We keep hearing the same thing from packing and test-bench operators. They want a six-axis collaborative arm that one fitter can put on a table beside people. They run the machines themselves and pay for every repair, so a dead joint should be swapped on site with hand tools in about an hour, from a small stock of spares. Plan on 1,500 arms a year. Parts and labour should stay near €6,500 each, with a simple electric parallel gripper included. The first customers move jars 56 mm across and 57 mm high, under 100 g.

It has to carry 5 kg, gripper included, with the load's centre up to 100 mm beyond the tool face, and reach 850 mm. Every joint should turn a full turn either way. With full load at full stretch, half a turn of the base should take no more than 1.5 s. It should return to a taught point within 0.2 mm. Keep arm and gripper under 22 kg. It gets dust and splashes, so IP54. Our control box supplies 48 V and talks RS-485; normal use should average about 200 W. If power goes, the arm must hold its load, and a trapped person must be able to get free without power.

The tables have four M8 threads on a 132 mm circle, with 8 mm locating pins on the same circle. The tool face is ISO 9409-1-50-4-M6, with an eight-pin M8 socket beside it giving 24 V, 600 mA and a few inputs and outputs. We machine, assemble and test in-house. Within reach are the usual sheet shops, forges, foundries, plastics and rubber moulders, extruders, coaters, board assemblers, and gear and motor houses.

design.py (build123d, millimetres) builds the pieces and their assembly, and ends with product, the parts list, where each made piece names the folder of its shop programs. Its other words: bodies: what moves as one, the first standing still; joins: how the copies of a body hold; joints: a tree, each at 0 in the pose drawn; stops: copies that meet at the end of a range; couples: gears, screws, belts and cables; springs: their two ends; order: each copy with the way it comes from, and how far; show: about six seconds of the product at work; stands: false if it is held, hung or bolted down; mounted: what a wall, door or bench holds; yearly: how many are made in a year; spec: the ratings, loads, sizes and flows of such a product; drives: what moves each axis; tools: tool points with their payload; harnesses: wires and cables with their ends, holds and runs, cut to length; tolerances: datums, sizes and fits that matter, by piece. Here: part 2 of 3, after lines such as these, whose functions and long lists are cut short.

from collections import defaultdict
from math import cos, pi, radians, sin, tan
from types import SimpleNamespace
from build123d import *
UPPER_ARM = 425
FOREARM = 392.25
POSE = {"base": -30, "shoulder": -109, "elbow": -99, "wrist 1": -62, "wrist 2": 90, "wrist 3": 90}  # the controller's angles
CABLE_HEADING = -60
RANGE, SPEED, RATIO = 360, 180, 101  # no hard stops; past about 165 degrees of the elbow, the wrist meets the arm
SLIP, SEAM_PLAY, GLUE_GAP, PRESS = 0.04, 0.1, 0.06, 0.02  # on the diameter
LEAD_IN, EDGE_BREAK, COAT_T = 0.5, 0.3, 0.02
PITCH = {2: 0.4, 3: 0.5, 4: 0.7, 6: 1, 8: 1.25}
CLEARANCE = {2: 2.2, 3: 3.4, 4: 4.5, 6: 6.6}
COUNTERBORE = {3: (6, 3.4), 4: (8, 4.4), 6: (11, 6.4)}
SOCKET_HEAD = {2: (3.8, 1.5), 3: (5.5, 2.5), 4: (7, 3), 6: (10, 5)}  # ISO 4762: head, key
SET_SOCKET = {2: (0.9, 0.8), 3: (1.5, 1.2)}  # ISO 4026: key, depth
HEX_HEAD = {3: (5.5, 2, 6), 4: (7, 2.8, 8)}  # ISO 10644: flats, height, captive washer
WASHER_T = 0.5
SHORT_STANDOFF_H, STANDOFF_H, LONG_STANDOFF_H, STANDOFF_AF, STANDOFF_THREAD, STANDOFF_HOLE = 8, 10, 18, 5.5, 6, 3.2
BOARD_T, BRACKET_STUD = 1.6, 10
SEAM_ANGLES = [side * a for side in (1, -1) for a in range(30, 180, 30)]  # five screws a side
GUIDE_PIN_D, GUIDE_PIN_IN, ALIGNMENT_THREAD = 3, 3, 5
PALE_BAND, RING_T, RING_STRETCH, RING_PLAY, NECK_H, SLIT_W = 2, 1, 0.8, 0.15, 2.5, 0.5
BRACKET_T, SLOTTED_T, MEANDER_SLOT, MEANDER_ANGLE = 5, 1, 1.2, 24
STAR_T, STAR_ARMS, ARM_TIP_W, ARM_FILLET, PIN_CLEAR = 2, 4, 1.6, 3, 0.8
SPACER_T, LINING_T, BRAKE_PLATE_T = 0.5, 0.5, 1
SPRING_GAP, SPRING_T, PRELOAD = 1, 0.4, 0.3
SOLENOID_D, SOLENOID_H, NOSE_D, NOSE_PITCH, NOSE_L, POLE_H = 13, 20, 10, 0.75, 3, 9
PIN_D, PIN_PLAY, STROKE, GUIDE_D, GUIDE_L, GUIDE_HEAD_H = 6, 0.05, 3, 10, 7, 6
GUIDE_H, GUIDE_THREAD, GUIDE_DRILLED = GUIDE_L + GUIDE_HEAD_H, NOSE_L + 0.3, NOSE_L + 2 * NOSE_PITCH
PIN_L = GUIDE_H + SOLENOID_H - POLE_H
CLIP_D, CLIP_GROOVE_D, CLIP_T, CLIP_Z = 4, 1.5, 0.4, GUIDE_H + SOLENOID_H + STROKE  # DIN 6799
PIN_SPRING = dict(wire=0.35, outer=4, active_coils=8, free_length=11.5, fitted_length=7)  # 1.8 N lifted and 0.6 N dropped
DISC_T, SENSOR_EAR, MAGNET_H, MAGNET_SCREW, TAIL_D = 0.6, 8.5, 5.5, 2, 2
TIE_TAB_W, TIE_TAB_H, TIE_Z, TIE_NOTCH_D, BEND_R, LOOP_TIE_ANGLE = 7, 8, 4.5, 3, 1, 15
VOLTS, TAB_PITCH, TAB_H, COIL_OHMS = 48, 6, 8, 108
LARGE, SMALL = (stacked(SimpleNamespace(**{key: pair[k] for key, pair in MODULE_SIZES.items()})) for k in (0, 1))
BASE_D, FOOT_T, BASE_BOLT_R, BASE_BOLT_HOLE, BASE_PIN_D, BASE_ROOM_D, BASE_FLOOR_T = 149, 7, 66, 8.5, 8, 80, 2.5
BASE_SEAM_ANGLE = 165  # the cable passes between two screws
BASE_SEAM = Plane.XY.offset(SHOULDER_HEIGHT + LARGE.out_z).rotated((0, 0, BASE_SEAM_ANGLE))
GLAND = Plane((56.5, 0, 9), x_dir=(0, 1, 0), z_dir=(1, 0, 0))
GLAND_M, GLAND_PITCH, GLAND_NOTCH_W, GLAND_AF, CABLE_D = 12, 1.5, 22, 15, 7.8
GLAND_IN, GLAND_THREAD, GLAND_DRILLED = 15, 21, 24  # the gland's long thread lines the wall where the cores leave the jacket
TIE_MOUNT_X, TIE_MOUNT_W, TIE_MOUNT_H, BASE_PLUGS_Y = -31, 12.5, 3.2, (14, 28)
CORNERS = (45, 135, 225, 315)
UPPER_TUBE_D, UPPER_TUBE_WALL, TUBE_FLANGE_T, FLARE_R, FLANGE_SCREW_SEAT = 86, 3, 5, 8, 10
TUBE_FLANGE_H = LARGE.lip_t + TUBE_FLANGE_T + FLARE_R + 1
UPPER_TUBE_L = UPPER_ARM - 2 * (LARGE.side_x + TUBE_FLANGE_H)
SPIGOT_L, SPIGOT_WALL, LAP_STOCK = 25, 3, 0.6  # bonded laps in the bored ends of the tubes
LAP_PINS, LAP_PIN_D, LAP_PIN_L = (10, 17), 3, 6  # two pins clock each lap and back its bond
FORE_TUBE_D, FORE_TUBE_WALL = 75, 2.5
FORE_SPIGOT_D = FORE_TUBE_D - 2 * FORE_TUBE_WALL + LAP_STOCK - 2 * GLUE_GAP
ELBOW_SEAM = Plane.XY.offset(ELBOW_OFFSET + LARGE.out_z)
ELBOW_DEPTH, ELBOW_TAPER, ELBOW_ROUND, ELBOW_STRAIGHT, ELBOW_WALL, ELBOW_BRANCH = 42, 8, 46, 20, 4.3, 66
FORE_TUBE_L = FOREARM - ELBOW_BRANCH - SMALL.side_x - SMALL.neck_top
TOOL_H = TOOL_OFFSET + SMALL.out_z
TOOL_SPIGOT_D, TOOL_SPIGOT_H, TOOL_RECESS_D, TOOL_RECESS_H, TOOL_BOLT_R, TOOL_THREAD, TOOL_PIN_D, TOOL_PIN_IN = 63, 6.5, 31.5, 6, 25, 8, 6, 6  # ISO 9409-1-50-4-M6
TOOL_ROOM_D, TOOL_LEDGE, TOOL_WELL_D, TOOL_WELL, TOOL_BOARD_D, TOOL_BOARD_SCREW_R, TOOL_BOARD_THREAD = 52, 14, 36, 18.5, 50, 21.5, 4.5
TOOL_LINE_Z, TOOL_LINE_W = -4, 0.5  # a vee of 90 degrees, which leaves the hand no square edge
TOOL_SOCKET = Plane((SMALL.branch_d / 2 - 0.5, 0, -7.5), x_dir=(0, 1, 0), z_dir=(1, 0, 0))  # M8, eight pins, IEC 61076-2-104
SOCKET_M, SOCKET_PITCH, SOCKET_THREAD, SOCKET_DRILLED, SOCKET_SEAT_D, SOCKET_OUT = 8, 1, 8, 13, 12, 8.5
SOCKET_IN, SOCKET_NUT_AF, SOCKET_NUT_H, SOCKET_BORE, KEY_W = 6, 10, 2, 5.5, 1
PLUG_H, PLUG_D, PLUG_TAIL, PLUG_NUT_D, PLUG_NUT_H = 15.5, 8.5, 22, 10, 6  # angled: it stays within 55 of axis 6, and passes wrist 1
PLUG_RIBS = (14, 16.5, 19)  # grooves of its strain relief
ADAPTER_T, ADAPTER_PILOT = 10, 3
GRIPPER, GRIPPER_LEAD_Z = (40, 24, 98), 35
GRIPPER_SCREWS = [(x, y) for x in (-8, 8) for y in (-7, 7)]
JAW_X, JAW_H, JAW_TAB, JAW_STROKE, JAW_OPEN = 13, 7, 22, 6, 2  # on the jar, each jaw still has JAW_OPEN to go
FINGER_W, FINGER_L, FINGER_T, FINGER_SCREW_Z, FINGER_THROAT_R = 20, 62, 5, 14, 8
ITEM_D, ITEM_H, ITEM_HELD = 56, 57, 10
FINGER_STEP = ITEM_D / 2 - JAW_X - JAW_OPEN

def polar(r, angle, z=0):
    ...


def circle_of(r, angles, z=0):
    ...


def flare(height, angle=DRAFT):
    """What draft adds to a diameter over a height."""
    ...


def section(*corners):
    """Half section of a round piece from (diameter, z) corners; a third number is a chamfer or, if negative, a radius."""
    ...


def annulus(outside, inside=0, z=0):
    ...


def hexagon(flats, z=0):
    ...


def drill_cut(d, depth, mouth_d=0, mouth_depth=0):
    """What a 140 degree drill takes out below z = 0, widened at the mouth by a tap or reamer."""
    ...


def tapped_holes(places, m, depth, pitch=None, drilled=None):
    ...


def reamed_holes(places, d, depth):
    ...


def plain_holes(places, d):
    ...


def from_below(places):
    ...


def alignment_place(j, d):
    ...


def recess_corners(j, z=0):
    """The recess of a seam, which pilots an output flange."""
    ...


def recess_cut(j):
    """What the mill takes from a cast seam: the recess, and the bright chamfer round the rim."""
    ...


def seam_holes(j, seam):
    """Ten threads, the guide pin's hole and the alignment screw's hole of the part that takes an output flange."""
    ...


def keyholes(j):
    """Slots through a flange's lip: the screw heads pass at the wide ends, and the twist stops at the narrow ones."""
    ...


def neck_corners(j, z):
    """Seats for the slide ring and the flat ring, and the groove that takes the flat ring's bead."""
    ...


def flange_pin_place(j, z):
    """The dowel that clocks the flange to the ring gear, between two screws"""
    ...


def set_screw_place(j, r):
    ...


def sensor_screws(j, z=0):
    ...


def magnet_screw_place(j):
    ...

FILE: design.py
# ================================================================ base, arms and tool flange
def base_section():
    seat = BASE_SEAM.origin.Z
    return section((0, 0), (BASE_D, 0, LEAD_IN), (BASE_D, FOOT_T, 1.5), (LARGE.branch_d, FOOT_T, -1), *recess_corners(LARGE, seat),
                   (BASE_ROOM_D, seat, 1), (BASE_ROOM_D, BASE_FLOOR_T), (0, BASE_FLOOR_T))


def make_base_plate():
    with BuildPart() as base:
        revolve(base_section(), Axis.Z)
        plain_holes(circle_of(BASE_BOLT_R, CORNERS), BASE_BOLT_HOLE)
        plain_holes(circle_of(BASE_BOLT_R, (90, 270)), BASE_PIN_D)
        seam_holes(LARGE, BASE_SEAM)
        with BuildSketch(GLAND):
            with Locations((0, -10)):
                SlotCenterToCenter(20, GLAND_NOTCH_W, rotation=90)
        extrude(amount=20, mode=Mode.SUBTRACT)
        tapped_holes([GLAND.location], GLAND_M, GLAND_THREAD, GLAND_PITCH, drilled=GLAND_DRILLED)
    return base.part


def make_tie_mount():
    with BuildPart() as mount:
        Box(TIE_MOUNT_W, TIE_MOUNT_W, 1, align=(Align.CENTER, Align.CENTER, Align.MIN))
        Box(6, 3, TIE_MOUNT_H, align=(Align.CENTER, Align.CENTER, Align.MIN))
        with Locations((0, 0, 1.6)):
            Box(3, 3, 1.2, mode=Mode.SUBTRACT)
    return mount.part


def lap_pins(d, end=0, inward=1, angle=0):
    """Where a lap's pins enter a tube, from the tube's end at that height."""
    return [Rot(Z=angle) * Pos(d / 2, 0, end + inward * along) * Rot(Y=90) for along in LAP_PINS]


UPPER_PINS = lap_pins(UPPER_TUBE_D) + lap_pins(UPPER_TUBE_D, UPPER_TUBE_L, -1)
FORE_PINS = lap_pins(FORE_TUBE_D) + lap_pins(FORE_TUBE_D, FORE_TUBE_L, -1, 180)
ELBOW_PINS = [Pos(ELBOW_BRANCH + along, 0, FORE_TUBE_D / 2) for along in LAP_PINS]


def lap_holes(places):
    with Locations(places):
        Hole(LAP_PIN_D / 2, LAP_PIN_L + 2)


def tube_flange_section():
    j, top, spigot_d = LARGE, TUBE_FLANGE_H + SPIGOT_L, UPPER_TUBE_D - 2 * UPPER_TUBE_WALL + LAP_STOCK - 2 * GLUE_GAP
    bore, back = UPPER_TUBE_D - 2 * (UPPER_TUBE_WALL + SPIGOT_WALL), j.lip_t + TUBE_FLANGE_T
    return section((UPPER_TUBE_D, 0), (j.flange_d - SEAM_PLAY, 0, LEAD_IN), (j.flange_d - SEAM_PLAY, j.lip_t + 0.1), (j.branch_d, j.lip_t + 0.1, EDGE_BREAK), (j.branch_d, back, -2),
                   (UPPER_TUBE_D, back, -FLARE_R), (UPPER_TUBE_D, TUBE_FLANGE_H), (spigot_d, TUBE_FLANGE_H), (spigot_d, top, 1), (bore, top, EDGE_BREAK), (bore, back))


def make_tube_flange():
    j = LARGE
    with BuildPart() as flange:
        revolve(tube_flange_section(), Axis.Z)
        with Locations(circle_of(j.seam_r, SEAM_ANGLES, TUBE_FLANGE_H)):
            CounterBoreHole(CLEARANCE[j.screw] / 2, COUNTERBORE[j.screw][0] / 2, TUBE_FLANGE_H - FLANGE_SCREW_SEAT)
        tapped_holes([alignment_place(j, j.flange_d)], 3, ALIGNMENT_THREAD)
        with Locations(from_below([Pos(-j.seam_r, 0)])):
            add(drill_cut(GUIDE_PIN_D + 0.2, GUIDE_PIN_IN + 1), mode=Mode.SUBTRACT)
        lap_holes(lap_pins(UPPER_TUBE_D, TUBE_FLANGE_H))
    return flange.part


def arm_tube_section(d, wall, length):
    bore, lap = d - 2 * wall, SPIGOT_L + 1
    lap_d = bore + LAP_STOCK
    return section((lap_d, 0, EDGE_BREAK), (d, 0), (d, length), (lap_d, length, EDGE_BREAK), (lap_d, length - lap), (bore, length - lap - 0.5), (bore, lap + 0.5), (lap_d, lap))


def make_upper_tube():
    with BuildPart() as tube:
        revolve(arm_tube_section(UPPER_TUBE_D, UPPER_TUBE_WALL, UPPER_TUBE_L), Axis.Z)
        lap_holes(UPPER_PINS)
    return tube.part


def make_forearm_tube():
    with BuildPart() as tube:
        revolve(arm_tube_section(FORE_TUBE_D, FORE_TUBE_WALL, FORE_TUBE_L), Axis.Z)
        lap_holes(FORE_PINS)
    return tube.part


def forearm_flange_section():
    j = SMALL
    top, bore, neck = j.neck_top + SPIGOT_L, FORE_TUBE_D - 2 * (FORE_TUBE_WALL + SPIGOT_WALL), j.neck_top - NECK_H
    return section((20, 0, 1), (j.flange_d - SEAM_PLAY, 0, LEAD_IN), (j.flange_d - SEAM_PLAY, j.lip_t), (j.ring_d + 2, j.lip_t), (j.ring_d + 2, neck), *[c[:2] for c in neck_corners(j, neck)],
                   (FORE_SPIGOT_D, j.neck_top), (FORE_SPIGOT_D, top, 1), (bore, top, EDGE_BREAK), (bore, neck + 4, -2), (j.ring_d - 8, neck + 4, 1), (j.ring_d - 8, 3, -2), (20, 3, LEAD_IN))


def make_forearm_flange():
    with BuildPart() as flange:
        revolve(forearm_flange_section(), Axis.Z)
        extrude(keyholes(SMALL), SMALL.lip_t, dir=(0, 0, 1), mode=Mode.SUBTRACT)
        tapped_holes([alignment_place(SMALL, SMALL.flange_d)], 3, ALIGNMENT_THREAD)
        lap_holes(lap_pins(FORE_TUBE_D, SMALL.neck_top))
    return flange.part


def elbow_skin(stock=0):
    """A dome on the elbow's output, with a branch and spigot for the forearm."""
    j = LARGE
    top, spigot_d, end = ELBOW_SEAM.origin.Z + j.lip_t + stock, FORE_SPIGOT_D + 2 * stock, ELBOW_BRANCH + SPIGOT_L + stock
    with BuildPart() as skin:
        dome = section((0, -ELBOW_DEPTH), (j.branch_d - ELBOW_TAPER, -ELBOW_DEPTH, -ELBOW_ROUND), (j.branch_d, ELBOW_STRAIGHT, -100), (j.branch_d, top), (0, top))
        revolve(Rot(Z=180) * dome, Axis.Z)
        Cylinder(FORE_TUBE_D / 2, ELBOW_BRANCH + stock, rotation=(0, 90, 0), align=(Align.CENTER, Align.CENTER, Align.MIN))
        fillet(skin.edges().filter_by(GeomType.BSPLINE), j.blend)
        revolve(Rot(Y=90) * section((0, ELBOW_BRANCH), (spigot_d, ELBOW_BRANCH), (spigot_d, end, LEAD_IN), (0, end)), Axis.X)
    return skin.part


def elbow_room():
    """The dome's hollow, less the bosses that run down its wall"""
    j = LARGE
    top, room_d = ELBOW_SEAM.origin.Z + 1, j.branch_d - 2 * ELBOW_WALL
    with BuildPart() as room:
        hollow = section((0, ELBOW_WALL - ELBOW_DEPTH), (room_d - ELBOW_TAPER, ELBOW_WALL - ELBOW_DEPTH, ELBOW_WALL - ELBOW_ROUND), (room_d, top), (0, top))
        revolve(Rot(Z=165) * hollow, Axis.Z)
        for angle in (*SEAM_ANGLES, 180):
            for z in (top, -ELBOW_DEPTH):
                with BuildSketch(Plane.XY.offset(z).rotated((0, 0, angle))):
                    with Locations((j.seam_r + 5, 0)):
                        SlotCenterToCenter(10, j.boss_d - 1 + flare(top - z))
            loft(mode=Mode.SUBTRACT)
    return room.part


def elbow_passage():
    start, end, bore = 25, ELBOW_BRANCH + SPIGOT_L + 1, FORE_TUBE_D - 2 * (FORE_TUBE_WALL + SPIGOT_WALL)
    with BuildPart() as passage:
        revolve(Rot(Y=90) * section((0, start), (bore - flare(end - start), start), (bore, end), (0, end)), Axis.X)
    return passage.part


def make_elbow_counterpart():
    with BuildPart() as elbow:
        add(elbow_skin())
        add(elbow_room(), mode=Mode.SUBTRACT)
        add(elbow_passage(), mode=Mode.SUBTRACT)
        revolve(ELBOW_SEAM.location * recess_cut(LARGE), Axis.Z, mode=Mode.SUBTRACT)
        seam_holes(LARGE, ELBOW_SEAM)
        lap_holes(ELBOW_PINS)
    return elbow.part


def tool_flange_section():
    d, shoulder = SMALL.branch_d, TOOL_SPIGOT_H - TOOL_H
    return section((0, TOOL_RECESS_H - TOOL_H), (TOOL_RECESS_D, TOOL_RECESS_H - TOOL_H), (TOOL_RECESS_D, -TOOL_H, LEAD_IN), (TOOL_SPIGOT_D, -TOOL_H, LEAD_IN),
                   (TOOL_SPIGOT_D, shoulder), (d, shoulder, -2), (d, TOOL_LINE_Z), (d - TOOL_LINE_W, TOOL_LINE_Z + TOOL_LINE_W / 2), (d, TOOL_LINE_Z + TOOL_LINE_W),
                   *recess_corners(SMALL), (TOOL_ROOM_D, 0, LEAD_IN), (TOOL_ROOM_D, -TOOL_LEDGE), (TOOL_WELL_D, -TOOL_LEDGE), (TOOL_WELL_D, -TOOL_WELL), (0, -TOOL_WELL))


def tool_board_screws(z=0):
    return circle_of(TOOL_BOARD_SCREW_R, (90, 270), z)


def tool_face_holes():
    """The four threads, then the pin's hole."""
    return from_below(circle_of(TOOL_BOLT_R, (*CORNERS, 0), -TOOL_H))


def make_tool_flange():
    with BuildPart() as flange:
        revolve(tool_flange_section(), Axis.Z)
        seam_holes(SMALL, Plane.XY)
        tapped_holes(tool_face_holes()[:4], 6, TOOL_THREAD)
        reamed_holes(tool_face_holes()[4:], TOOL_PIN_D, TOOL_PIN_IN)
        with Locations(tool_face_holes()):
            CounterSinkHole(1, TOOL_PIN_D / 2 + LEAD_IN, TOOL_PIN_D / 2, counter_sink_angle=90)
        tapped_holes(tool_board_screws(-TOOL_LEDGE), 2, TOOL_BOARD_THREAD)
        with Locations(TOOL_SOCKET.location):
            Cylinder(SOCKET_SEAT_D / 2, 2, align=(Align.CENTER, Align.CENTER, Align.MIN), mode=Mode.SUBTRACT)
        tapped_holes([TOOL_SOCKET.location], SOCKET_M, SOCKET_THREAD, SOCKET_PITCH, drilled=SOCKET_DRILLED)
    return flange.part


def make_tool_board():
    with BuildPart() as board:
        extrude(annulus(TOOL_BOARD_D), BOARD_T)
        plain_holes(tool_board_screws(), CLEARANCE[2])
    return board.part


def make_tool_socket():
    """Threaded from end to end: it is turned until its key points to the tool face, and held there by its lock nut."""
    with BuildPart() as socket:
        revolve(section((0, -SOCKET_IN), (SOCKET_M, -SOCKET_IN, EDGE_BREAK), (SOCKET_M, SOCKET_OUT, EDGE_BREAK), (SOCKET_BORE, SOCKET_OUT), (SOCKET_BORE, 3), (0, 3)), Axis.Z)
        with Locations((0, -SOCKET_BORE / 2)):
            Box(KEY_W, KEY_W, SOCKET_OUT - 1, align=(Align.CENTER, Align.CENTER, Align.MIN))
    return socket.part


def make_socket_nut():
    with BuildPart() as nut:
        extrude(hexagon(SOCKET_NUT_AF), SOCKET_NUT_H)
        Hole(SOCKET_M / 2)
    return nut.part


def make_tool_plug():
    """The moulded elbow; its keyway and its ribbed tail lie along -y, toward the gripper."""
    tail, tail_z = section((0, 0), (PLUG_D - 0.5, 0), (PLUG_D - 0.5, PLUG_TAIL - 10), (6.5, PLUG_TAIL), (0, PLUG_TAIL)), PLUG_H - PLUG_D / 2
    with BuildPart() as plug:
        revolve(section((0, 1), (SOCKET_BORE - 0.1, 1, EDGE_BREAK), (SOCKET_BORE - 0.1, PLUG_NUT_H), (PLUG_D, PLUG_NUT_H), (PLUG_D, PLUG_H, -1), (0, PLUG_H)), Axis.Z)
        revolve(Pos(Z=tail_z) * Rot(X=90) * tail, Axis((0, 0, tail_z), (0, 1, 0)))
        for along in PLUG_RIBS:
            extrude(Pos(Z=tail_z) * Rot(X=90) * annulus(PLUG_D, 6, along), 1, mode=Mode.SUBTRACT)
        with Locations((0, -SOCKET_BORE / 2)):
            Box(KEY_W + 0.1, KEY_W + 0.1, PLUG_NUT_H - 0.5, align=(Align.CENTER, Align.CENTER, Align.MIN), mode=Mode.SUBTRACT)
    return plug.part


def make_plug_nut():
    with BuildPart() as nut:
        revolve(section((SOCKET_M, 0), (PLUG_NUT_D, 0, EDGE_BREAK), (PLUG_NUT_D, PLUG_NUT_H, EDGE_BREAK), (SOCKET_M, PLUG_NUT_H)), Axis.Z)
    return nut.part


def make_gland():
    with BuildPart() as gland:
        revolve(section((0, -GLAND_IN), (GLAND_M, -GLAND_IN), (GLAND_M, 5.5), (16.7, 5.5), (16.7, 17), (12, 22), (0, 22)), Axis.Z)
        extrude(hexagon(GLAND_AF), 3.5)
        Hole(CABLE_D / 2)
    return gland.part


# ================================================================ gripper (z runs away from the tool face, the jaws along x)
def adapter_section():
    return section((0, -ADAPTER_PILOT), (TOOL_RECESS_D - SLIP, -ADAPTER_PILOT, LEAD_IN), (TOOL_RECESS_D - SLIP, 0), (TOOL_SPIGOT_D, 0, EDGE_BREAK), (TOOL_SPIGOT_D, ADAPTER_T, EDGE_BREAK), (0, ADAPTER_T))


def make_gripper_adapter():
    with BuildPart() as adapter:
        revolve(adapter_section(), Axis.Z)
        with Locations(circle_of(TOOL_BOLT_R, CORNERS, ADAPTER_T)):
            CounterBoreHole(CLEARANCE[6] / 2, COUNTERBORE[6][0] / 2, COUNTERBORE[6][1])
        with Locations(from_below([Pos(x, y, -ADAPTER_PILOT) for x, y in GRIPPER_SCREWS])):
            CounterBoreHole(CLEARANCE[3] / 2, COUNTERBORE[3][0] / 2, COUNTERBORE[3][1])
        plain_holes([Pos(TOOL_BOLT_R, 0)], TOOL_PIN_D + 0.2)
    return adapter.part


def make_gripper_body():
    wide, thick, long = GRIPPER
    with BuildPart() as body:
        Box(wide, thick, long, align=(Align.CENTER, Align.CENTER, Align.MIN))
        chamfer(body.edges().filter_by(Axis.Z), 2)
        with Locations((0, 0, long - 5)):
            Box(2 * (JAW_X + JAW_STROKE), 16.1, 4.1, mode=Mode.SUBTRACT)
        with Locations((0, 0, long - 2)):
            Box(2 * (JAW_X + JAW_STROKE), 10.1, 4, mode=Mode.SUBTRACT)
        with Locations(GRIPPER_SCREWS):
            Hole(1.5, 8)
    return body.part


def make_gripper_jaw():
    """A base jaw in the body's T-slot, with its rack and the tab that takes a finger."""
    corner = (Align.MAX, Align.CENTER, Align.MIN)
    with BuildPart() as jaw:
        with Locations((JAW_X, 4.25, -7)):
            Box(2 * JAW_X, 7.5, 4, align=corner)
        with Locations((JAW_X, 2.75, -7)):
            Box(9, 4.5, 8, align=corner)
        with Locations((JAW_X, 0, -2.5)):
            Box(9, 10, 4, align=corner)
        with Locations((JAW_X + 8, 0, 0.3)):
            Box(17, FINGER_W, JAW_H - 0.3, align=corner)
        with Locations((JAW_X, 0, JAW_H)):
            Box(8, FINGER_W, JAW_TAB, align=corner)
        plain_holes([Pos(JAW_X, 0, JAW_H + FINGER_SCREW_Z) * Rot(Y=90)], 4)
    return jaw.part


def finger_outline():
    grip, back = FINGER_STEP, FINGER_STEP + FINGER_T
    return [(0, 0), (back, 0), (back, FINGER_L - 2), (back - 2, FINGER_L), (grip, FINGER_L), (grip, JAW_TAB + 8), (0, JAW_TAB)]


def make_finger():
    """It lies on its side: x runs outward from the jaw's tab, y toward the tip."""
    back = FINGER_STEP + FINGER_T
    with BuildPart() as finger:
        with BuildSketch() as side:
            Polygon(*finger_outline(), align=None)
            fillet(side.vertices().sort_by_distance(finger_outline()[-2])[0], FINGER_THROAT_R)
        extrude(amount=FINGER_W / 2, both=True)
        with Locations(Pos(back, FINGER_SCREW_Z) * Rot(Y=90)):
            CounterBoreHole(CLEARANCE[4] / 2, COUNTERBORE[4][0] / 2, COUNTERBORE[4][1])
    return finger.part


def make_item():
    with BuildPart() as item:
        revolve(section((0, 0), (ITEM_D, 0, -8), (ITEM_D, ITEM_H, -4), (0, ITEM_H)), Axis.Z)
    return item.part


# ================================================================ standard parts
def shank(m, length):
    return [(0, -length), (m, -length, 0.12 * m), (m, 0)]


def make_socket_screw(m, length):
    head_d, key = SOCKET_HEAD[m]
    with BuildPart() as screw:
        revolve(section(*shank(m, length), (head_d, 0), (head_d, m, 0.1 * m), (0, m)), Axis.Z)
        extrude(hexagon(key, m), -0.55 * m, mode=Mode.SUBTRACT)
    return screw.part


def make_button_screw(length):
    with BuildPart() as screw:
        revolve(section(*shank(3, length), (5.7, 0), (5.7, 0.4), (3.8, 1.65, -1.5), (0, 1.65)), Axis.Z)
        extrude(hexagon(2, 1.65), -1.1, mode=Mode.SUBTRACT)
    return screw.part


def make_set_screw(m):
    key, depth = SET_SOCKET[m]
    with BuildPart() as screw:
        revolve(section(*shank(m, 3), (0, 0)), Axis.Z)
        extrude(hexagon(key), -depth, mode=Mode.SUBTRACT)
    return screw.part


def make_seam_screw(j):
    flats, height, washer_d = HEX_HEAD[j.screw]
    with BuildPart() as screw:
        revolve(section(*shank(j.screw, j.seam_screw - WASHER_T), (washer_d, 0), (washer_d, WASHER_T), (0, WASHER_T)), Axis.Z)
        extrude(hexagon(flats, WASHER_T), height)
    return screw.part


def make_standoff(height, stud=STANDOFF_THREAD):
    with BuildPart() as standoff:
        extrude(hexagon(STANDOFF_AF), height)
        revolve(section(*shank(3, stud), (0, 0)), Axis.Z)
        with Locations((0, 0, height)):
            Hole(1.5, STANDOFF_THREAD)
    return standoff.part


def make_dowel(d, length):
    with BuildPart() as dowel:
        revolve(section((0, 0), (d, 0, EDGE_BREAK), (d, length, EDGE_BREAK), (0, length)), Axis.Z)
    return dowel.part


# ================================================================ the list of pieces
PIECES = {}
GREY, BLUE, SILVER = "#9a9996 paint", "#a6cde4 plastic", "anodised aluminium"
WROUGHT, SHEET, CAST = "aluminium 6061-T6", "aluminium 5052-H32", "aluminium A356"


def made(name, material, finish, **more):
    PIECES[name] = {"folder": name.lower().replace(" ", "_"), "material": material, "finish": finish, **more}


def bought(name, sold_as, finish=None, grams=None, **more):
    PIECES[name] = {"bought": sold_as, **({"finish": finish} if finish else {}), **({"grams": grams} if grams else {}), **more}


def threads(places, m, depth, pitch=None, male=False):
    return [{"male": male, "d": m, "pitch": pitch or PITCH[m], "from": point(p), "to": point(p, (0, 0, -depth))} for p in places]


def point(frame, local=(0, 0, 0)):
    return [round(c, 3) for c in (frame * Pos(local)).position]


def way(frame, local=(0, 0, 1)):
    return [round(c, 6) for c in (frame * Pos(local)).position - frame.position]


def list_module_pieces(j, motor, grams):
    n = j.name
    gear = f"strain wave reducer size {j.gear_size}, ratio 100, hat type, with sealed crossed roller bearing"
    gear += ", {} N m mean, {} peak, {} momentary".format(*j.gear_torques)
    made(f"{n} housing", CAST, GREY)
    made(f"{n} cap", "PC-ABS", BLUE)
    made(f"{n} cap gasket", "foam", "black rubber")
    made(f"{n} slide ring", "PTFE", "white plastic", flexible=True)
    made(f"{n} flat ring", "rubber NBR", "black rubber")
    made(f"{n} output flange", WROUGHT, SILVER)
    made(f"{n} wire tube", WROUGHT, "aluminium")
    made(f"{n} wire liner", "PTFE", "black plastic", set=True)
    made(f"{n} end plate", WROUGHT, "aluminium")
    made(f"{n} motor axle", "alloy steel 42CrMo4", "steel")
    made(f"{n} star wheel", "spring steel", "blackened steel")
    made(f"{n} brake plate", "stainless spring steel 301", "stainless steel")
    made(f"{n} encoder hub", WROUGHT, "aluminium")
    made(f"{n} encoder bracket", SHEET, "aluminium")
    made(f"{n} drive board", "FR4", "#16304a plastic")
    made(f"{n} slotted plate", SHEET, "aluminium")
    bought(f"{n} wire bush", f"split rubber grommet {j.bush_bore} x {j.bush_hole} x {j.bush_d} for sheet {SLOTTED_T}", "black rubber", material="rubber EPDM")
    bought(f"{n} ring gear", gear, "steel", grams["ring"], threads=threads(from_below(circle_of(j.ring_screw_r, j.ring_angles)), j.screw, j.ring_h))
    bought(f"{n} output bearing", gear, "steel", grams["rollers"])
    bought(f"{n} lip seal", gear, "black rubber", 2, material="rubber NBR")
    bought(f"{n} flexspline", gear, "blackened steel", grams["hat"])
    bought(f"{n} wave generator", gear, "steel", grams["wave"])
    bought(f"{n} stator", motor, "copper", grams["stator"])
    bought(f"{n} rotor", motor, "blackened steel", grams["rotor"])
    for end, (name, weight) in zip(("front", "rear", "tube"), grams["bearings"]):
        for ring in ("inner", "outer"):
            bought(f"{n} {end} bearing {ring}", name, "steel", weight / 2)
    bought(f"{n} bearing spring", f"wave spring washer {j.front_bearing[1]} for ball bearings", "blackened steel", material="spring steel", flexible=True)
    bought(f"{n} brake spring", "disc spring {} x {} x {}, {} high".format(*j.brake_spring), "blackened steel", material="spring steel", flexible=True)
    bought(f"{n} retaining ring", f"retaining ring DIN 471 {j.axle_d} x {j.clip_t}", "blackened steel", material="spring steel", flexible=True)
    bought(f"{n} bore ring", f"snap ring SB {j.rear_bearing[1]} for bores", "blackened steel", material="spring steel", flexible=True)
    bought(f"{n} shaft ring", f"snap ring SW {j.rear_bearing[0]} for shafts", "blackened steel", material="spring steel", flexible=True)
    bought(f"{n} brake lining", f"friction washer {j.axle_d} x {j.lining_d} x {LINING_T}, resin-bonded lining, friction 0.4 on steel", "#4a3a2c plastic", material="bakelite")
    bought(f"{n} spacer", f"shim washer DIN 988 {j.axle_d} x {j.spacer_d} x {SPACER_T}", "steel", material="spring steel")
    bought(f"{n} encoder disc", f"optical code disc {j.disc_d}, 1000 lines", "chrome", 2, material="stainless steel 304")
    bought(f"{n} encoder magnet", f"encoder ring magnet on a hub, {j.magnet_d} x {j.magnet_bore} x {MAGNET_H}, magnetised across", "nickel", 5,
           threads=threads([magnet_screw_place(j)], MAGNET_SCREW, 3))
    bought(f"{n} seam screw", f"hexagon screw with captive washer ISO 10644 M{j.screw}x{j.seam_screw} A2", "stainless steel", material="stainless steel 304",
           threads=threads([Pos()], j.screw, j.seam_screw - WASHER_T, male=True))
    bought(f"{n} gear screw", f"ISO4762 M{j.screw}x{j.gear_screw}")
    bought(f"{n} flange screw", f"ISO4762 M{j.screw}x{j.ring_screw}")


list_module_pieces(LARGE, "frameless servo motor 85 x 23, 48 V, 1.8 N m at 11.5 A rms, 2.5 N m at 16 A, 3500 rpm",
                   dict(ring=620, rollers=450, hat=105, wave=165, stator=660, rotor=280,
                        bearings=(("BEARING 6805", 22), ("ball bearing 6806-2RS C3, 30 x 42 x 7", 26), ("ball bearing 6703, 17 x 23 x 4", 4))))
list_module_pieces(SMALL, "frameless servo motor 50 x 14, 48 V, 0.25 N m at 1.8 A rms, 0.42 N m at 3 A, 3500 rpm",
                   dict(ring=160, rollers=160, hat=42, wave=32, stator=150, rotor=55,
                        bearings=(("BEARING 6802", 7), ("ball bearing 6803-2RS C3, 17 x 26 x 5", 8), ("ball bearing 6700, 10 x 15 x 4", 2))))
for piece in ("Base plate", "Tube flange", "Upper tube", "Forearm tube", "Forearm flange", "Tool flange", "Gripper adapter", "Finger"):
    made(piece, WROUGHT, SILVER)
made("Elbow counterpart", CAST, GREY)
made("Tool board", "FR4", "#16304a plastic")
made("Pin spring", "spring steel", "steel")
made("Pin guide", "phosphor bronze", "bronze")
SOLENOID = f"tubular pull solenoid 13 x 20, 18 V 3 W, {COIL_OHMS} ohm, stroke 3, plunger {PIN_D} case-hardened to 58 HRC and ground, 2 N at full stroke on a 48 V pulse"
GRIPPER_UNIT = "parallel gripper 40 with servo motor, self-locking worm and rack and pinion drive, 24 V 0.2 A, 6 mm a jaw, 140 N"
TOOL_PLUG = "M8 cable plug, 8 pins, angled"
bought("Brake solenoid", SOLENOID, "zinc steel", 15, threads=threads([Pos()], NOSE_D, NOSE_L, NOSE_PITCH, male=True))
bought("Brake pin", SOLENOID, "steel", 5.5)
bought("Pin clip", f"DIN6799 {CLIP_GROOVE_D}")
bought("Motor encoder", "optical incremental encoder module, three channels, 3.3 V, with leads", "grey plastic", 2)
bought("Output encoder", "magnetic absolute angle sensor MA730", "black plastic")
for piece, height, stud in (("Short standoff", SHORT_STANDOFF_H, STANDOFF_THREAD), ("Standoff", STANDOFF_H, STANDOFF_THREAD), ("Long standoff", LONG_STANDOFF_H, STANDOFF_THREAD),
                            ("Bracket standoff", STANDOFF_H, BRACKET_STUD)):
    bought(piece, f"hexagon standoff M3 x {height}, male and female, stud {stud} long", "nickel", material="brass C360",
           threads=threads([Pos()], 3, stud, male=True) + threads([Pos(Z=height)], 3, STANDOFF_THREAD))
bought("Cap screw", "ISO7380 M3x8", "stainless steel")
bought("Sealing washer", "NYLON M3", "black plastic")
bought("Alignment screw", "ISO7380 M3x6", "stainless steel")
bought("Set screw", "ISO4026 M3x3", "stainless steel")
bought("Magnet screw", f"ISO4026 M{MAGNET_SCREW}x3", "stainless steel")
bought("Sensor screw", "ISO4762 M2x5")
bought("Board screw", "ISO4762 M2x5")
bought("Guide pin", "ISO2338 3x6")
bought("Flange pin", "ISO2338 3x6")
bought("Tube screw", "ISO4762 M4x16", "stainless steel")
bought("Forearm pin", "ISO2338 3x6", "blackened steel")
bought("Upper arm pin", "ISO2338 3x6", "stainless steel")
bought("Cable gland", f"EMC cable gland M{GLAND_M} x {GLAND_PITCH}, long thread, for cables of 6.5 to 8, nickel-plated brass, with a contact spring for the screen", "nickel", 16,
       threads=threads([Pos()], GLAND_M, GLAND_IN, GLAND_PITCH, male=True))
bought("Tie mount", f"self-adhesive cable tie mount {TIE_MOUNT_W} x {TIE_MOUNT_W}", "white plastic", material="PA6")
bought("Tool socket", "M8 panel socket, 8 pins, positionable, with leads", "nickel", 5, threads=threads([Pos(Z=SOCKET_OUT)], SOCKET_M, SOCKET_OUT + SOCKET_IN, SOCKET_PITCH, male=True))
bought("Socket nut", f"sealing lock nut M{SOCKET_M} x {SOCKET_PITCH} for panel sockets, {SOCKET_NUT_AF} across flats", "nickel", material="brass C360",
       threads=threads([Pos(Z=SOCKET_NUT_H)], SOCKET_M, SOCKET_NUT_H, SOCKET_PITCH))
bought("Tool plug", TOOL_PLUG, "#b4502a plastic", 3)
bought("Tool plug nut", TOOL_PLUG, "nickel", 1.3, threads=threads(from_below([Pos()]), SOCKET_M, PLUG_NUT_H, SOCKET_PITCH))
bought("Adapter screw", "ISO4762 M6x10")
bought("Adapter pin", "ISO2338 6x12")
bought("Gripper screw", "ISO4762 M3x16")
bought("Finger screw", "ISO4762 M4x20", "blackened steel")
bought("Gripper body", GRIPPER_UNIT, "#6e6a66 paint", 260, threads=threads(from_below([Pos(p) for p in GRIPPER_SCREWS]), 3, 8))
bought("Gripper jaw", GRIPPER_UNIT, "blackened steel", 30, threads=threads([Pos(JAW_X, 0, JAW_H + FINGER_SCREW_Z) * Rot(Y=90)], 4, 8))
bought("Item", "red jar 56 x 57", "#7a1f2b plastic", 60, prop=True)

# ================================================================ where the pieces go, and in what order
PLACES, BODIES = defaultdict(list), defaultdict(list)
JOINTS, COUPLES, STOPS, SPRINGS, DRIVES, JOINS = [], [], [], [], [], []
UP, DOWN, ACROSS = (0, 0, 1), (0, 0, -1), (1, 0, 0)
LINKS = ["base", "shoulder link", "upper arm", "forearm", "wrist 1 link", "wrist 2 link", "tool"]


def fit(piece, body, frame, place=Pos()):
    """Places a copy, or one at each of a list of places, and gives its name."""
    if isinstance(place, list):
        return [fit(piece, body, frame, p) for p in place]
    PLACES[piece].append(frame * place)
    BODIES[body].append(f"{piece}-{len(PLACES[piece])}")
    return BODIES[body][-1]


def place_of(copy):
    piece, _, number = copy.rpartition("-")
    return PLACES[piece][int(number) - 1]


def put(copies, side=UP, travel=60):
    """A step of the order; the side that it comes from is given in the copy's own frame."""
    copies = [copies] if isinstance(copies, str) else copies
    return {"put": copies, "from": way(place_of(copies[0]), side), "travel": travel}


def group(name, steps, frame, side, travel, twist=0):
    """Builds a group aside and puts it in place, with a twist if it goes onto keyholes."""
    turn = {"turn": {"at": point(frame), "axis": way(frame), "angle": twist}} if twist else {}
    return [{"group": name, "steps": steps}, {"put": [f"@{name}"], "from": way(frame, side), "travel": travel, **turn}]


def preset(j, part, body, seam):
    """The guide pin and the ten screws, preset before the flange comes."""
    pin = fit("Guide pin", body, seam, Pos(-j.seam_r, 0, -GUIDE_PIN_IN))
    screws = fit(f"{j.name} seam screw", body, seam, [Rot(Z=a) * Pos(j.seam_r, 0, j.lip_t) * Rot(Z=90) for a in SEAM_ANGLES])
    JOINS.append([pin, part, "press"])
    return [put(pin, UP, 15), put(screws, UP, 25)]


def close_seam(j, neck, seam, screw_body):
    """Alignment screw, slide ring and flat ring."""
    ring_body = next(body for body, members in BODIES.items() if neck in members)
    steps = [put(fit("Alignment screw", screw_body, seam, alignment_place(j, j.spot_d)), UP, 12)]
    for piece, z in (("slide ring", j.lip_t + COAT_T), ("flat ring", j.lip_t + PALE_BAND)):
        steps.append({"put": [fit(f"{j.name} {piece}", ring_body, seam, Pos(Z=z))], "in_place": "opened"})
    JOINS.append([steps[-1]["put"][0], neck, "press"])  # the flat ring is parked on the housing, slid over the seam and held by its stretch and its bead
    return steps

def drive_train(m):
    """Housing, stator, gear, axle and output flange."""
    j, n, at = m.j, m.j.name, m.at
    m.housing = fit(f"{n} housing", m.fixed, at)
    m.stator = fit(f"{n} stator", m.fixed, at, Pos(Z=j.stack_z))
    m.axle = fit(f"{n} motor axle", m.spinning, at)
    m.rotor = fit(f"{n} rotor", m.spinning, at, Pos(Z=j.stack_z - 1))
    m.wave = fit(f"{n} wave generator", m.spinning, at, Pos(Z=j.wave_z))
    m.hat = fit(f"{n} flexspline", m.fixed, at, Pos(Z=j.brim_z))
    rollers = fit(f"{n} output bearing", m.fixed, at, Pos(Z=j.roller_z))
    seal = fit(f"{n} lip seal", m.fixed, at, Pos(Z=j.roller_z))
    plate = fit(f"{n} end plate", m.fixed, at, Pos(Z=j.end_plate_z))
    m.ring = fit(f"{n} ring gear", m.driven, m.out, Pos(Z=j.flange_h))
    m.flange = fit(f"{n} output flange", m.driven, m.out)
    m.tube = fit(f"{n} wire tube", m.driven, m.out, Pos(Z=j.tube_z - j.out_z))
    liner = fit(f"{n} wire liner", m.driven, m.out)
    pin = fit("Flange pin", m.driven, m.out, flange_pin_place(j, j.flange_h - GUIDE_PIN_IN))
    spring = fit(f"{n} bearing spring", m.driven, at, Pos(Z=j.front_z - SPRING_GAP))
    front = [fit(f"{n} front bearing {ring}", body, at, Pos(Z=j.front_z)) for ring, body in (("inner", m.spinning), ("outer", m.driven))]
    rear = [fit(f"{n} rear bearing {ring}", body, at, Pos(Z=j.rear_z)) for ring, body in (("inner", m.spinning), ("outer", m.fixed))]
    bore_ring = fit(f"{n} bore ring", m.fixed, at, Pos(Z=j.rear_z - j.bore_ring[2]))
    shaft_ring = fit(f"{n} shaft ring", m.spinning, at, Pos(Z=j.rear_z + j.rear_bearing[2]))
    gear_screws = fit(f"{n} gear screw", m.fixed, at, from_below(circle_of(j.gear_screw_r, j.gear_angles, j.roller_z)))
    flange_screws = fit(f"{n} flange screw", m.driven, m.out, from_below(circle_of(j.ring_screw_r, j.ring_angles, COUNTERBORE[j.screw][1])))
    JOINS.extend([[m.stator, m.housing, "glue"], [m.rotor, m.axle, "glue"], [m.wave, m.axle, "press"], [front[0], m.axle, "press"], [rear[0], m.axle, "press"],
                  [rear[1], plate, "press"], [bore_ring, plate, "snap"], [shaft_ring, m.axle, "snap"], [m.tube, m.flange, "glue"],
                  [pin, m.flange, "press"], [liner, m.tube, "stake"]])
    end_shield = group(f"{m.name} end plate", [{"put": [plate]}, put(rear, DOWN), put(bore_ring, DOWN)], at, UP, 70)
    gear = [{"put": [m.axle]}, put([m.wave, m.hat, m.ring, rollers, seal], DOWN), put(front, DOWN), *end_shield, put(shaft_ring), put(m.rotor)]
    return [{"put": [m.housing]}, put(m.stator, DOWN, 80), *group(f"{m.name} gear", gear, at, DOWN, 100), put(gear_screws),
            *group(f"{m.name} output", [{"put": [m.flange]}, put(pin), put(spring), put(m.tube), put(liner, UP, 130)], at, DOWN, 130), put(flange_screws)]


def brake_and_encoder(m):
    """The star wheel that slips between its linings, the hub with code disc and tube bearing, and the bracket with guide, solenoid and sensor."""
    j, n, at = m.j, m.j.name, m.at
    star_body, pin_body, pin_at = f"{m.name} star wheel", f"{m.name} brake pin", at * Pos(polar(j.pin_r, j.pin_angle, j.guide_z))
    clips = fit(f"{n} retaining ring", m.spinning, at, [Pos(Z=z) for z in j.clip_z])
    spacers = fit(f"{n} spacer", m.spinning, at, [Pos(Z=z - SPACER_T) for z in (j.spring_z, j.hub_z)])
    springs = fit(f"{n} brake spring", m.spinning, at, [Pos(Z=j.spring_z - PRELOAD / 2), Pos(Z=j.brake_plate_z[0] + PRELOAD / 2) * Rot(X=180)])
    plates = fit(f"{n} brake plate", m.spinning, at, [Pos(Z=z) for z in j.brake_plate_z])
    linings = fit(f"{n} brake lining", m.spinning, at, [Pos(Z=z) for z in j.lining_z])
    star = fit(f"{n} star wheel", star_body, at, Pos(Z=j.star_z) * Rot(Z=j.pin_angle + 180 / STAR_ARMS))
    hub = fit(f"{n} encoder hub", m.spinning, at, Pos(Z=j.hub_z) * Rot(Z=180))
    set_screw = fit("Set screw", m.spinning, place_of(hub), set_screw_place(j, j.axle_flats / 2 + 3))
    disc = fit(f"{n} encoder disc", m.spinning, at, Pos(Z=j.disc_z))
    bearing = [fit(f"{n} tube bearing {ring}", body, at, Pos(Z=j.tube_bearing_z)) for ring, body in (("inner", m.driven), ("outer", m.spinning))]
    posts = fit("Short standoff", m.fixed, at, circle_of(j.post_r, j.post_angles, j.floor_z))
    m.bracket = fit(f"{n} encoder bracket", m.fixed, at, Pos(Z=j.bracket_z))
    guide = fit("Pin guide", m.fixed, pin_at)
    m.solenoid = fit("Brake solenoid", m.fixed, pin_at, Pos(Z=GUIDE_H))
    pin = fit("Brake pin", pin_body, pin_at)
    pin_spring = fit("Pin spring", m.fixed, pin_at, Pos(Z=PIN_L))
    pin_clip = fit("Pin clip", pin_body, pin_at, Pos(Z=CLIP_Z))
    m.sensor = fit("Motor encoder", m.fixed, at, Rot(Z=j.sensor_angle) * Pos(j.sensor_r, 0, j.bracket_z + BRACKET_T))
    screws = fit("Sensor screw", m.fixed, at, sensor_screws(j, j.disc_z))
    JOINS.extend([*[[clip, m.axle, "snap"] for clip in clips], [pin_clip, pin, "snap"], [disc, hub, "glue"], [bearing[1], hub, "glue"], [guide, m.bracket, "press"]])
    JOINTS.extend([{"name": f"{m.name} brake slip", "type": "hinge", "on": m.spinning, "moves": star_body, "at": point(at, (0, 0, j.star_z)), "axis": way(at), "holds_by": [linings[0], star]},
                   {"name": pin_body, "type": "slide", "on": m.fixed, "moves": pin_body, "at": point(pin_at), "axis": way(at), "range": [-STROKE, 0]}])
    STOPS.extend({"joint": pin_body, "at": end, "between": [copy, m.solenoid]} for end, copy in ((-STROKE, pin_clip), (0, pin)))
    SPRINGS.append({"copy": pin_spring, "from": [m.fixed, point(place_of(pin_spring), (0, 0, PIN_SPRING["fitted_length"]))], "to": [pin_body, point(place_of(pin_spring))]})
    stack = (clips[0], spacers[0], *springs, plates[0], linings[0], star, linings[1], plates[1], clips[1], spacers[1])
    solenoid = [{"put": [pin]}, put(pin_spring), put(m.solenoid), put(pin_clip, (-1, 0, 0), 12)]
    bracket = [{"put": [m.bracket]}, put(guide), *group(f"{m.name} solenoid", solenoid, at, UP, 40)]
    return [*[{"put": [copy], "from": way(at), "travel": 60} for copy in stack], *group(f"{m.name} hub", [{"put": [hub]}, put(bearing), put(disc)], at, UP, 60),
            put(set_screw, UP, 8), put(posts), *group(f"{m.name} bracket", bracket, at, UP, 60),
            {"put": [m.sensor], "path": [way(place_of(m.sensor), d) for d in ((4, 0, 0), (0, 0, 60))]}, put(screws)]


def electronics(m):
    """Board, output encoder and slotted plate, tier on tier."""
    j, n, at = m.j, m.j.name, m.at
    top = j.board_z + BOARD_T
    tiers = [fit(piece, m.fixed, at, circle_of(j.post_r, j.post_angles, z)) for piece, z in (("Bracket standoff", j.bracket_z + BRACKET_T), ("Standoff", top))]
    m.board = fit(f"{n} drive board", m.fixed, at, Pos(Z=j.board_z))
    chip = fit("Output encoder", m.fixed, at, Pos(j.chip_x, 0, top))  # reflowed with the board's other parts
    magnet = fit(f"{n} encoder magnet", m.driven, at, Pos(Z=j.magnet_z) * Rot(Z=200))
    set_screw = fit("Magnet screw", m.driven, place_of(magnet), magnet_screw_place(j))
    m.plate = fit(f"{n} slotted plate", m.fixed, at, Pos(Z=j.slotted_z))
    m.bush = fit(f"{n} wire bush", m.fixed, at, Pos(Z=j.slotted_z))
    m.cap_posts = [fit("Standoff" if h == STANDOFF_H else "Long standoff" if h > STANDOFF_H else "Short standoff", m.fixed, at, Pos(polar(j.post_r, a, j.slotted_z + SLOTTED_T)))
                   for a, h in zip(j.post_angles, j.cap_posts)]
    JOINS.extend([[chip, m.board, "solder"], [m.bush, m.plate, "press"]])
    return [put(tiers[0]), *group(f"{m.name} board", [{"put": [m.board]}, put(chip)], at, UP, 60), put(tiers[1]), put(magnet), put(set_screw, UP, 4),
            put(m.plate), put(m.cap_posts), put(m.bush, UP, 20)]


def joint_module(k, j, at, turned):
    """Axis k. At base and shoulder the output is the side that stands, and the housing moves."""
    name = list(POSE)[k]
    fixed, driven, sense = (LINKS[k + 1], LINKS[k], -1) if k < 2 else (LINKS[k], LINKS[k + 1], 1)
    m = SimpleNamespace(name=name, j=j, at=at, out=at * output(j, turned), side=at * j.side.location, fixed=fixed, driven=driven, spinning=f"{name} rotor")
    hinge = {"type": "hinge", "at": point(at), "axis": way(at, UP if j is LARGE else DOWN)}
    JOINTS.extend([{"name": name, "on": LINKS[k], "moves": LINKS[k + 1], **hinge, "range": [-RANGE - POSE[name], RANGE - POSE[name]]},
                   {"name": m.spinning, "on": fixed, "moves": m.spinning, **hinge}])
    m.steps = drive_train(m) + brake_and_encoder(m) + electronics(m)
    COUPLES.append({"follows": m.spinning, "drive": name, "ratio": sense * RATIO, "between": [m.wave, m.ring if sense > 0 else m.hat], "unit": True})
    DRIVES.append({"joint": name, "by": [m.stator, m.rotor], "rated": j.rated_torque, "peak": j.peak_torque, "speed": SPEED, "brake": True})
    return m


def close_module(m):
    """The gasket is stuck into the cap, and a washer seals each screw."""
    j = m.j
    cap, gasket = fit(f"{j.name} cap", m.fixed, m.at), fit(f"{j.name} cap gasket", m.fixed, m.at, j.rim.location)
    seats = [Pos(polar(j.post_r, a, z)) for a, z in zip(j.post_angles, j.cap_seats)]
    washers, screws = fit("Sealing washer", m.fixed, m.at, seats), fit("Cap screw", m.fixed, m.at * Pos(Z=WASHER_T), seats)
    JOINS.append([gasket, cap, "glue"])
    return [*group(f"{m.name} cap", [{"put": [cap]}, {"put": [gasket], "from": way(m.at, DOWN), "travel": 70}], m.at, UP, 70), put(washers, UP, 20), put(screws, UP, 20)]


def output(j, turned):
    return Pos(Z=j.out_z) * Rot(Z=turned)


# how far each output flange is turned in its housing
TURNED = [BASE_SEAM_ANGLE - 180 - POSE["base"], -90 - POSE["shoulder"], 180 + POSE["elbow"], -90 - POSE["wrist 1"], -POSE["wrist 2"], 180 - POSE["wrist 3"]]
BASE_AT = Rot(Z=CABLE_HEADING)
base_plate = fit("Base plate", "base", BASE_AT)
base = joint_module(0, LARGE, BASE_AT * BASE_SEAM.location * output(LARGE, TURNED[0]).inverse(), TURNED[0])
shoulder = joint_module(1, LARGE, base.side * output(LARGE, TURNED[1]).inverse(), TURNED[1])
elbow = joint_module(2, LARGE, shoulder.at * Pos(X=UPPER_ARM) * Rot(Z=180), TURNED[2])
COUNTERPART_AT = elbow.out * ELBOW_SEAM.location.inverse()
wrist_1 = joint_module(3, SMALL, COUNTERPART_AT * Pos(X=FOREARM) * Rot(Y=180), TURNED[3])
wrist_2 = joint_module(4, SMALL, wrist_1.out * SMALL.side.location.inverse(), TURNED[4])
wrist_3 = joint_module(5, SMALL, wrist_2.out * SMALL.side.location.inverse(), TURNED[5])
MODULES = [base, shoulder, elbow, wrist_1, wrist_2, wrist_3]
TOOL_FACE = wrist_3.out * Pos(Z=-TOOL_H) * Rot(X=180)
JAWS_AT = TOOL_FACE * Pos(Z=ADAPTER_T + GRIPPER[2])


def build_base():
    mount = fit("Tie mount", "base", BASE_AT, Pos(TIE_MOUNT_X, 0, BASE_FLOOR_T))
    steps = [{"put": [base_plate]}, put(fit("Cable gland", "base", BASE_AT, GLAND.location)), put(mount)]
    JOINS.append([mount, base_plate, "glue"])
    steps += preset(LARGE, base_plate, "base", base.out)
    steps += group("base joint", base.steps + preset(LARGE, base.housing, base.fixed, base.side), base.out, UP, 40, -LARGE.twist)
    steps += close_seam(LARGE, base.housing, base.out, base.driven)
    steps += group("shoulder joint", shoulder.steps, shoulder.out, UP, 40, -LARGE.twist)
    return steps + close_seam(LARGE, shoulder.housing, shoulder.out, shoulder.driven)


def pin_laps(piece, body, tube, places):
    """The laps cure in a fixture that clocks both ends. There each hole is drilled and reamed through tube and spigot together, and its pin pressed in."""
    pins = fit(piece, body, place_of(tube), [p * Pos(Z=-LAP_PIN_L - 0.1) for p in places])
    JOINS.extend([pin, tube, "press"] for pin in pins)
    return [put(pin, UP, 15) for pin in pins]


def build_upper_arm():
    j, body, ends = LARGE, shoulder.fixed, (shoulder, elbow)
    tube = fit("Upper tube", body, shoulder.side, Pos(Z=TUBE_FLANGE_H))
    flanges = [fit("Tube flange", body, m.side) for m in ends]
    pins = [fit("Guide pin", body, m.side, Pos(-j.seam_r, 0, -GUIDE_PIN_IN)) for m in ends]
    screws = [fit("Tube screw", body, m.side, circle_of(j.seam_r, SEAM_ANGLES, FLANGE_SCREW_SEAT)) for m in ends]
    locks = [fit("Alignment screw", body, m.side, alignment_place(j, j.spot_d)) for m in ends]
    JOINS.extend([*[[flange, tube, "glue"] for flange in flanges], *[[pin, m.housing, "press"] for pin, m in zip(pins, ends)]])
    driven_in = [[{"put": [s], "path": [way(m.side, (0, 0, 22)), way(m.side, polar(25, a))]} for s, a in zip(row, SEAM_ANGLES)] for row, m in zip(screws, ends)]
    bonded = [{"put": [tube]}, *[put(flange, DOWN) for flange in flanges], *pin_laps("Upper arm pin", body, tube, UPPER_PINS)]
    return [put(pins[0]), *group("upper tube", bonded, shoulder.side, UP, 30), *driven_in[0], put(locks[0], UP, 12),
            *group("elbow joint", elbow.steps + [put(pins[1])], elbow.side, DOWN, 30), *driven_in[1], put(locks[1], UP, 12)]


def build_forearm():
    body = elbow.driven
    counterpart = fit("Elbow counterpart", body, COUNTERPART_AT)
    tube = fit("Forearm tube", body, wrist_1.side, Pos(Z=SMALL.neck_top))
    flange = fit("Forearm flange", body, wrist_1.side)
    JOINS.extend([[tube, counterpart, "glue"], [flange, tube, "glue"]])
    steps = [{"put": [counterpart]}, put(tube, DOWN), put(flange, DOWN), *pin_laps("Forearm pin", body, tube, FORE_PINS), *preset(LARGE, counterpart, body, elbow.out)]
    return group("forearm", steps, elbow.out, DOWN, 30, LARGE.twist) + close_seam(LARGE, elbow.housing, elbow.out, body)


def build_wrist():
    steps = []
    for m, neck in ((wrist_1, "Forearm flange-1"), (wrist_2, wrist_1.housing), (wrist_3, wrist_2.housing)):
        steps += group(f"{m.name} joint", m.steps + preset(SMALL, m.housing, m.fixed, m.side), m.side, DOWN, 30, SMALL.twist) + close_seam(SMALL, neck, m.side, m.fixed)
    at = wrist_3.out
    flange = fit("Tool flange", "tool", at)
    tool = [{"put": [flange]}, *[put(fit(piece, "tool", at, TOOL_SOCKET.location)) for piece in ("Tool socket", "Socket nut")], put(fit("Tool board", "tool", at, Pos(Z=-TOOL_LEDGE))),
            put(fit("Board screw", "tool", at, tool_board_screws(BOARD_T - TOOL_LEDGE))), *preset(SMALL, flange, "tool", at)]
    return steps + group("tool flange", tool, at, DOWN, 30, SMALL.twist) + close_seam(SMALL, wrist_3.housing, at, "tool")


def build_gripper():
    pin = fit("Adapter pin", "tool", TOOL_FACE, Pos(TOOL_BOLT_R, 0, -TOOL_PIN_IN))
    adapter = fit("Gripper adapter", "tool", TOOL_FACE)
    gripper = fit("Gripper body", "tool", TOOL_FACE, Pos(Z=ADAPTER_T))
    screws = fit("Gripper screw", "tool", TOOL_FACE, from_below([Pos(x, y, COUNTERBORE[3][1] - ADAPTER_PILOT) for x, y in GRIPPER_SCREWS]))
    bolts = fit("Adapter screw", "tool", TOOL_FACE, circle_of(TOOL_BOLT_R, CORNERS, ADAPTER_T - COUNTERBORE[6][1]))
    item = fit("Item", "tool", JAWS_AT, Pos(Z=JAW_H + FINGER_L - ITEM_HELD))
    travel = [0, JAW_STROKE - JAW_OPEN]
    jaws, fingers = [], []
    for body, side in (("grip", JAWS_AT), ("counter grip", JAWS_AT * Rot(Z=180))):
        jaws.append(fit("Gripper jaw", body, side, Pos(X=JAW_OPEN)))
        finger = fit("Finger", body, side, Pos(JAW_X + JAW_OPEN, 0, JAW_H) * Rot(X=90))
        screw = fit("Finger screw", body, side, Pos(ITEM_D / 2 + FINGER_T - COUNTERBORE[4][1], 0, JAW_H + FINGER_SCREW_Z) * Rot(Y=90))
        fingers += [put(finger, ACROSS, 30), put(screw, UP, 30)]
        JOINTS.append({"name": body, "type": "slide", "on": "tool", "moves": body, "at": point(side), "axis": way(side, ACROSS), "range": travel, "holds_by": [jaws[-1], gripper]})
        STOPS.extend({"joint": body, "at": end, "between": pair} for end, pair in zip(travel, ([finger, item], [jaws[-1], gripper])))
    JOINS.append([pin, "Tool flange-1", "press"])
    COUPLES.append({"follows": "counter grip", "drive": "grip", "ratio": 1, "between": jaws[::-1], "unit": True})
    DRIVES.append({"joint": "grip", "by": [gripper, jaws[0]], "rated": 140, "peak": 140, "speed": 30})
    plug = [fit(piece, "tool", place_of("Tool socket-1"), Pos(Z=SOCKET_OUT - PLUG_NUT_H)) for piece in ("Tool plug nut", "Tool plug")]
    steps = [{"put": [gripper, *jaws]}, put(adapter, DOWN), put(screws), *fingers]
    return [put(pin), *group("gripper", steps, TOOL_FACE, UP, 30), put(bolts, UP, 20), put(plug, UP, 20), put(item, UP, 20)]


ORDER = build_base() + build_upper_arm() + build_forearm() + build_wrist() + [step for m in MODULES for step in close_module(m)] + build_gripper()

# ================================================================ wiring
# Rails: 48 V from the control box, by the arm cable and on from board to board (red and black). The supply gives 32 A through a 12 A thermal
#   breaker, which passes that for the four seconds of the longest move; the controller slows a move that would ask more. At 32 A the cable's
#   6 m of 3.4 mm2 lose 2 V, and its XT60 plug (30 A, 60 A for seconds) leaves 46 V at the base. The wrists hang on J8 of the elbow's board,
#   behind a slow 5 A fuse; the tool board has a 1 A fuse, and each brake one of 0.5 A. Step-down converters make 12 V, 0.2 A and
#   3.3 V, 0.15 A on each drive board for gate drivers, processor, encoders and bus; on the tool board 3.3 V, 0.1 A, and 24 V, 0.6 A for the
# M8 socket and the gripper
# Each joint: motor on the bridge by J5 (16 A or 3 A for seconds), motor encoder on the processor by J6, output encoder on the board, brake
#   solenoid on a low-side switch by J7, pulled in with 48 V for 0.1 s and held at 25% duty. Commands pass from board to board on the
#   RS-485 pair (white and black), which is twisted on its own from plug to plug. In the arm cable it lies under a screen, which the
#   gland bonds to the base plate.
# Stop: the pendant's button acts on the control box, which slows the arm and then cuts the 48 V; the bridges go dead, the pins drop, and
#   the gripper's worm keeps its hold. A processor that is blank or in reset leaves its pin dropped, its bus driver and the tool's outputs off.
# Through the joints run fine-stranded wires with thin PTFE walls. They turn freely in liner and bush, and a loop under the cap shares their
#   twist, a turn each way at the most; the controller's limits protect them.
SOCKET_REFS = {name: f"J{k}" for k, name in enumerate(LARGE.sockets, 1)}
PAIRS = {"power": (("+48V", "red"), ("GND", "black")), "bus": (("BUS_A", "white"), ("BUS_B", "black"))}
TOOL_PINS = list(enumerate(zip(("AI2", "AI3", "DI1", "DI0", "+24V", "DO1", "DO0", "GND"), ("white", "brown", "green", "yellow", "grey", "pink", "blue", "red")), 1))
GAUGES = {"cable": "AWG12", "base": "AWG14", "Large": "AWG16", "forearm": "AWG18", "Small": "AWG22", "bus": "AWG26"}
PAIR_D = {"base": 4.1, "Large": 3.4, "forearm": 2.9, "Small": 2, "bus": 1.5}
BUS_AMPS, TOOL_AMPS = 0.06, 0.4
FREE = {"Large": {"motor": 70, "encoder": 60, "brake": 31, "tube power": 55, "wrist power": 45, "tube bus": 70, "side power": 62, "side bus": 46},  # free lengths
        "Small": {"motor": 70, "encoder": 45, "brake": 30, "tube power": 40, "tube bus": 50, "side power": 42, "side bus": 50},
        "power": {"cable cores": 28, "base plug": 25, "base": 270, "shoulder": 238, "upper arm": 412, "forearm": 632, "wrist 1": 178, "wrist 2": 178, "tool": 220},
        "bus": {"cable cores": 45, "base plug": 40, "base": 280, "shoulder": 238, "upper arm": 400, "forearm": 632, "wrist 1": 178, "wrist 2": 178, "tool": 220},
        "table": 383, "gland": 34.5, "tool socket": 34, "gripper": 62}
BASE_LOOP, TOOL_LOOP = ((31, 215), (29, 250), (21, 280), (10, 295)), ((10, 215), (17, 260), (18, 305), (14, 345))  # radius and angle
CABLE_ON_TABLE = [(450, -25, CABLE_D / 2), (370, -8, 12), (290, 4, 16), (200, 2, 11)]  # the first piece of its 6 m to the control box


def wire_end(copy, by, frame, at, out, **more):
    return {"on": copy, "by": by, "at": point(frame, at), "out": way(frame, out), **more}


def run_of(pair, *via):
    return {"via": list(via), "cover": "twisted"} if pair == "bus" else list(via)


def socket(m, name):
    plugs = {"side power": "spade 6.3", "tube power": "spade 6.3", "motor": "MR30 3"} if m.j is LARGE else {}
    return {"board": m.board, "ref": SOCKET_REFS[name], **({"by": plugs[name]} if name in plugs else {})}


def over_socket(m, name, rise):
    return point(m.at, (*m.j.sockets[name], m.j.slotted_z + rise))


def unit_leads(m):
    """The leads that motor, encoder and solenoid come with, up through the board's notches."""
    j = m.j

    def leads(name, copy, frame, at, pitch, via, wires):
        return {"name": f"{m.name} {name} leads", "after": m.cap_posts[-1],
                "ends": {"unit": wire_end(copy, "lead", frame, at, ACROSS, row=way(frame, (0, 1, 0)), pitch=pitch), "board": socket(m, name)},
                "runs": [["unit", FREE[j.name][name], *via, "board"]], "wires": [[net, f"unit.{k}", f"board.{k}", *kind] for k, (net, *kind) in enumerate(wires, 1)]}

    def notch(angle, rise):
        return [point(m.at, polar(j.wire_r, angle, z)) for z in (j.board_z - 2, j.slotted_z + rise)]

    phases = [(net, f"{GAUGES[j.name]} PTFE {colour}", j.motor_amps) for net, colour in zip("UVW", ("red", "yellow", "blue"))]
    channels = [(net, f"AWG30 PTFE {colour}", 0.02) for net, colour in zip(("+3V3", "GND", "ENC_A", "ENC_B", "ENC_Z"), ("red", "black", "white", "green", "yellow"))]
    coil = [(net, "AWG28 silicone blue", 0.1) for net in ("COIL", "BRAKE")]
    return [leads("motor", m.stator, m.at * Rot(Z=j.lead_angle), (j.stator_d / 2 - 2, 0, j.floor_z + 1.1), 2, [*notch(j.lead_angle, 6), over_socket(m, "motor", 12)], phases),
            leads("encoder", m.sensor, place_of(m.sensor), (4, 0, 3), 0.9, [*notch(j.sensor_angle, 0), over_socket(m, "encoder", 2)], channels),
            leads("brake", m.solenoid, place_of(m.solenoid) * Rot(Z=j.pin_angle + 35), (SOLENOID_D / 2, 0, SOLENOID_H / 2), 1.2, [over_socket(m, "brake", 3)], coil)]


def lay(pair, gauge):
    """A pair's diameter, and how far it lies to one side where both pairs take the same way."""
    return (PAIR_D[gauge], PAIR_D["bus"] / 2) if pair == "power" else (PAIR_D["bus"], -PAIR_D[gauge] / 2)


def chain_end(m, way_in, pair, gauge, tag, after=None):
    """A pair's plug at a board, the tie next to it, and the way from there out of the module: round the loop and down the wire tube, or out by the side face."""
    j, (d, aside) = m.j, lay(pair, gauge)
    if way_in == "tube":  # the crimped wires are drawn through the open tube on the bench; the bush and the plugs' housings go on afterwards
        at, after = m.at * Rot(Z=180 * (pair == "bus")), m.bush
        tie = at * Rot(Z=LOOP_TIE_ANGLE) * Pos(sum(j.band_r) / 2, 0, j.slotted_z + SLOTTED_T + d / 2) * Rot(X=90)
        way_out = [point(at, polar(r, angle, j.slotted_z + rise)) for r, angle, rise in j.wire_loop[::-1]]
        way_out += [point(at, (abs(aside), 0, z)) for z in (j.slotted_z, j.floor_z, j.out_z + 3)]
    else:
        tie = m.at * Pos(j.tie_r + d / 2, aside, j.slotted_z + TIE_Z)
        way_out = [point(m.at, (j.wire_r + 2, aside, j.floor_z + 3)), point(m.side)]
    name = "wrist power" if m is elbow and (way_in, pair) == ("tube", "power") else f"{way_in} {pair}"
    fitting = {"fitted_in_place": way_in == "tube", "after": after, "keyed": "either socket of a pair will do; spade lugs go by colour"}
    return SimpleNamespace(ends={tag: socket(m, name) | fitting}, holds={f"{tag} tie": {"tie": m.plate, "at": point(tie), "along": way(tie), "after": after}},
                           way_out=way_out, tail=run_of(pair, f"{tag} tie", FREE[j.name][name], over_socket(m, name, 13), tag))


def pair_wires(pair, gauge, amps, near="near", far="far", first_pin=1, plus="+48V"):
    size, load = (GAUGES[gauge], amps) if pair == "power" else (GAUGES["bus"], BUS_AMPS)
    return [[net.replace("+48V", plus), f"{near}.{first_pin + k}", f"{far}.{k + 1}", f"{size} PTFE flex {colour}", load] for k, (net, colour) in enumerate(PAIRS[pair])]


def wire_set(name, pair, near, far, gauge, via=(), **nets):
    """A pair that links two boards. It is laid in the module whose tube it passes, and led into the other one as their seam is closed."""
    joined = f"@{far[0].name} joint"
    a, b = chain_end(*near, pair, gauge, "near", joined), chain_end(*far, pair, gauge, "far", joined)
    return {"name": f"{name} {pair} wires", "after": next((m.cap_posts[-1] for m, way_in in (near, far) if way_in == "tube"), joined), "ends": a.ends | b.ends, "holds": a.holds | b.holds,
            "runs": [a.tail, run_of(pair, "near tie", FREE[pair][name], *a.way_out, *via, *b.way_out[::-1], "far tie"), b.tail],
            "wires": pair_wires(pair, gauge, far[0].j.chain_amps, **nets)}
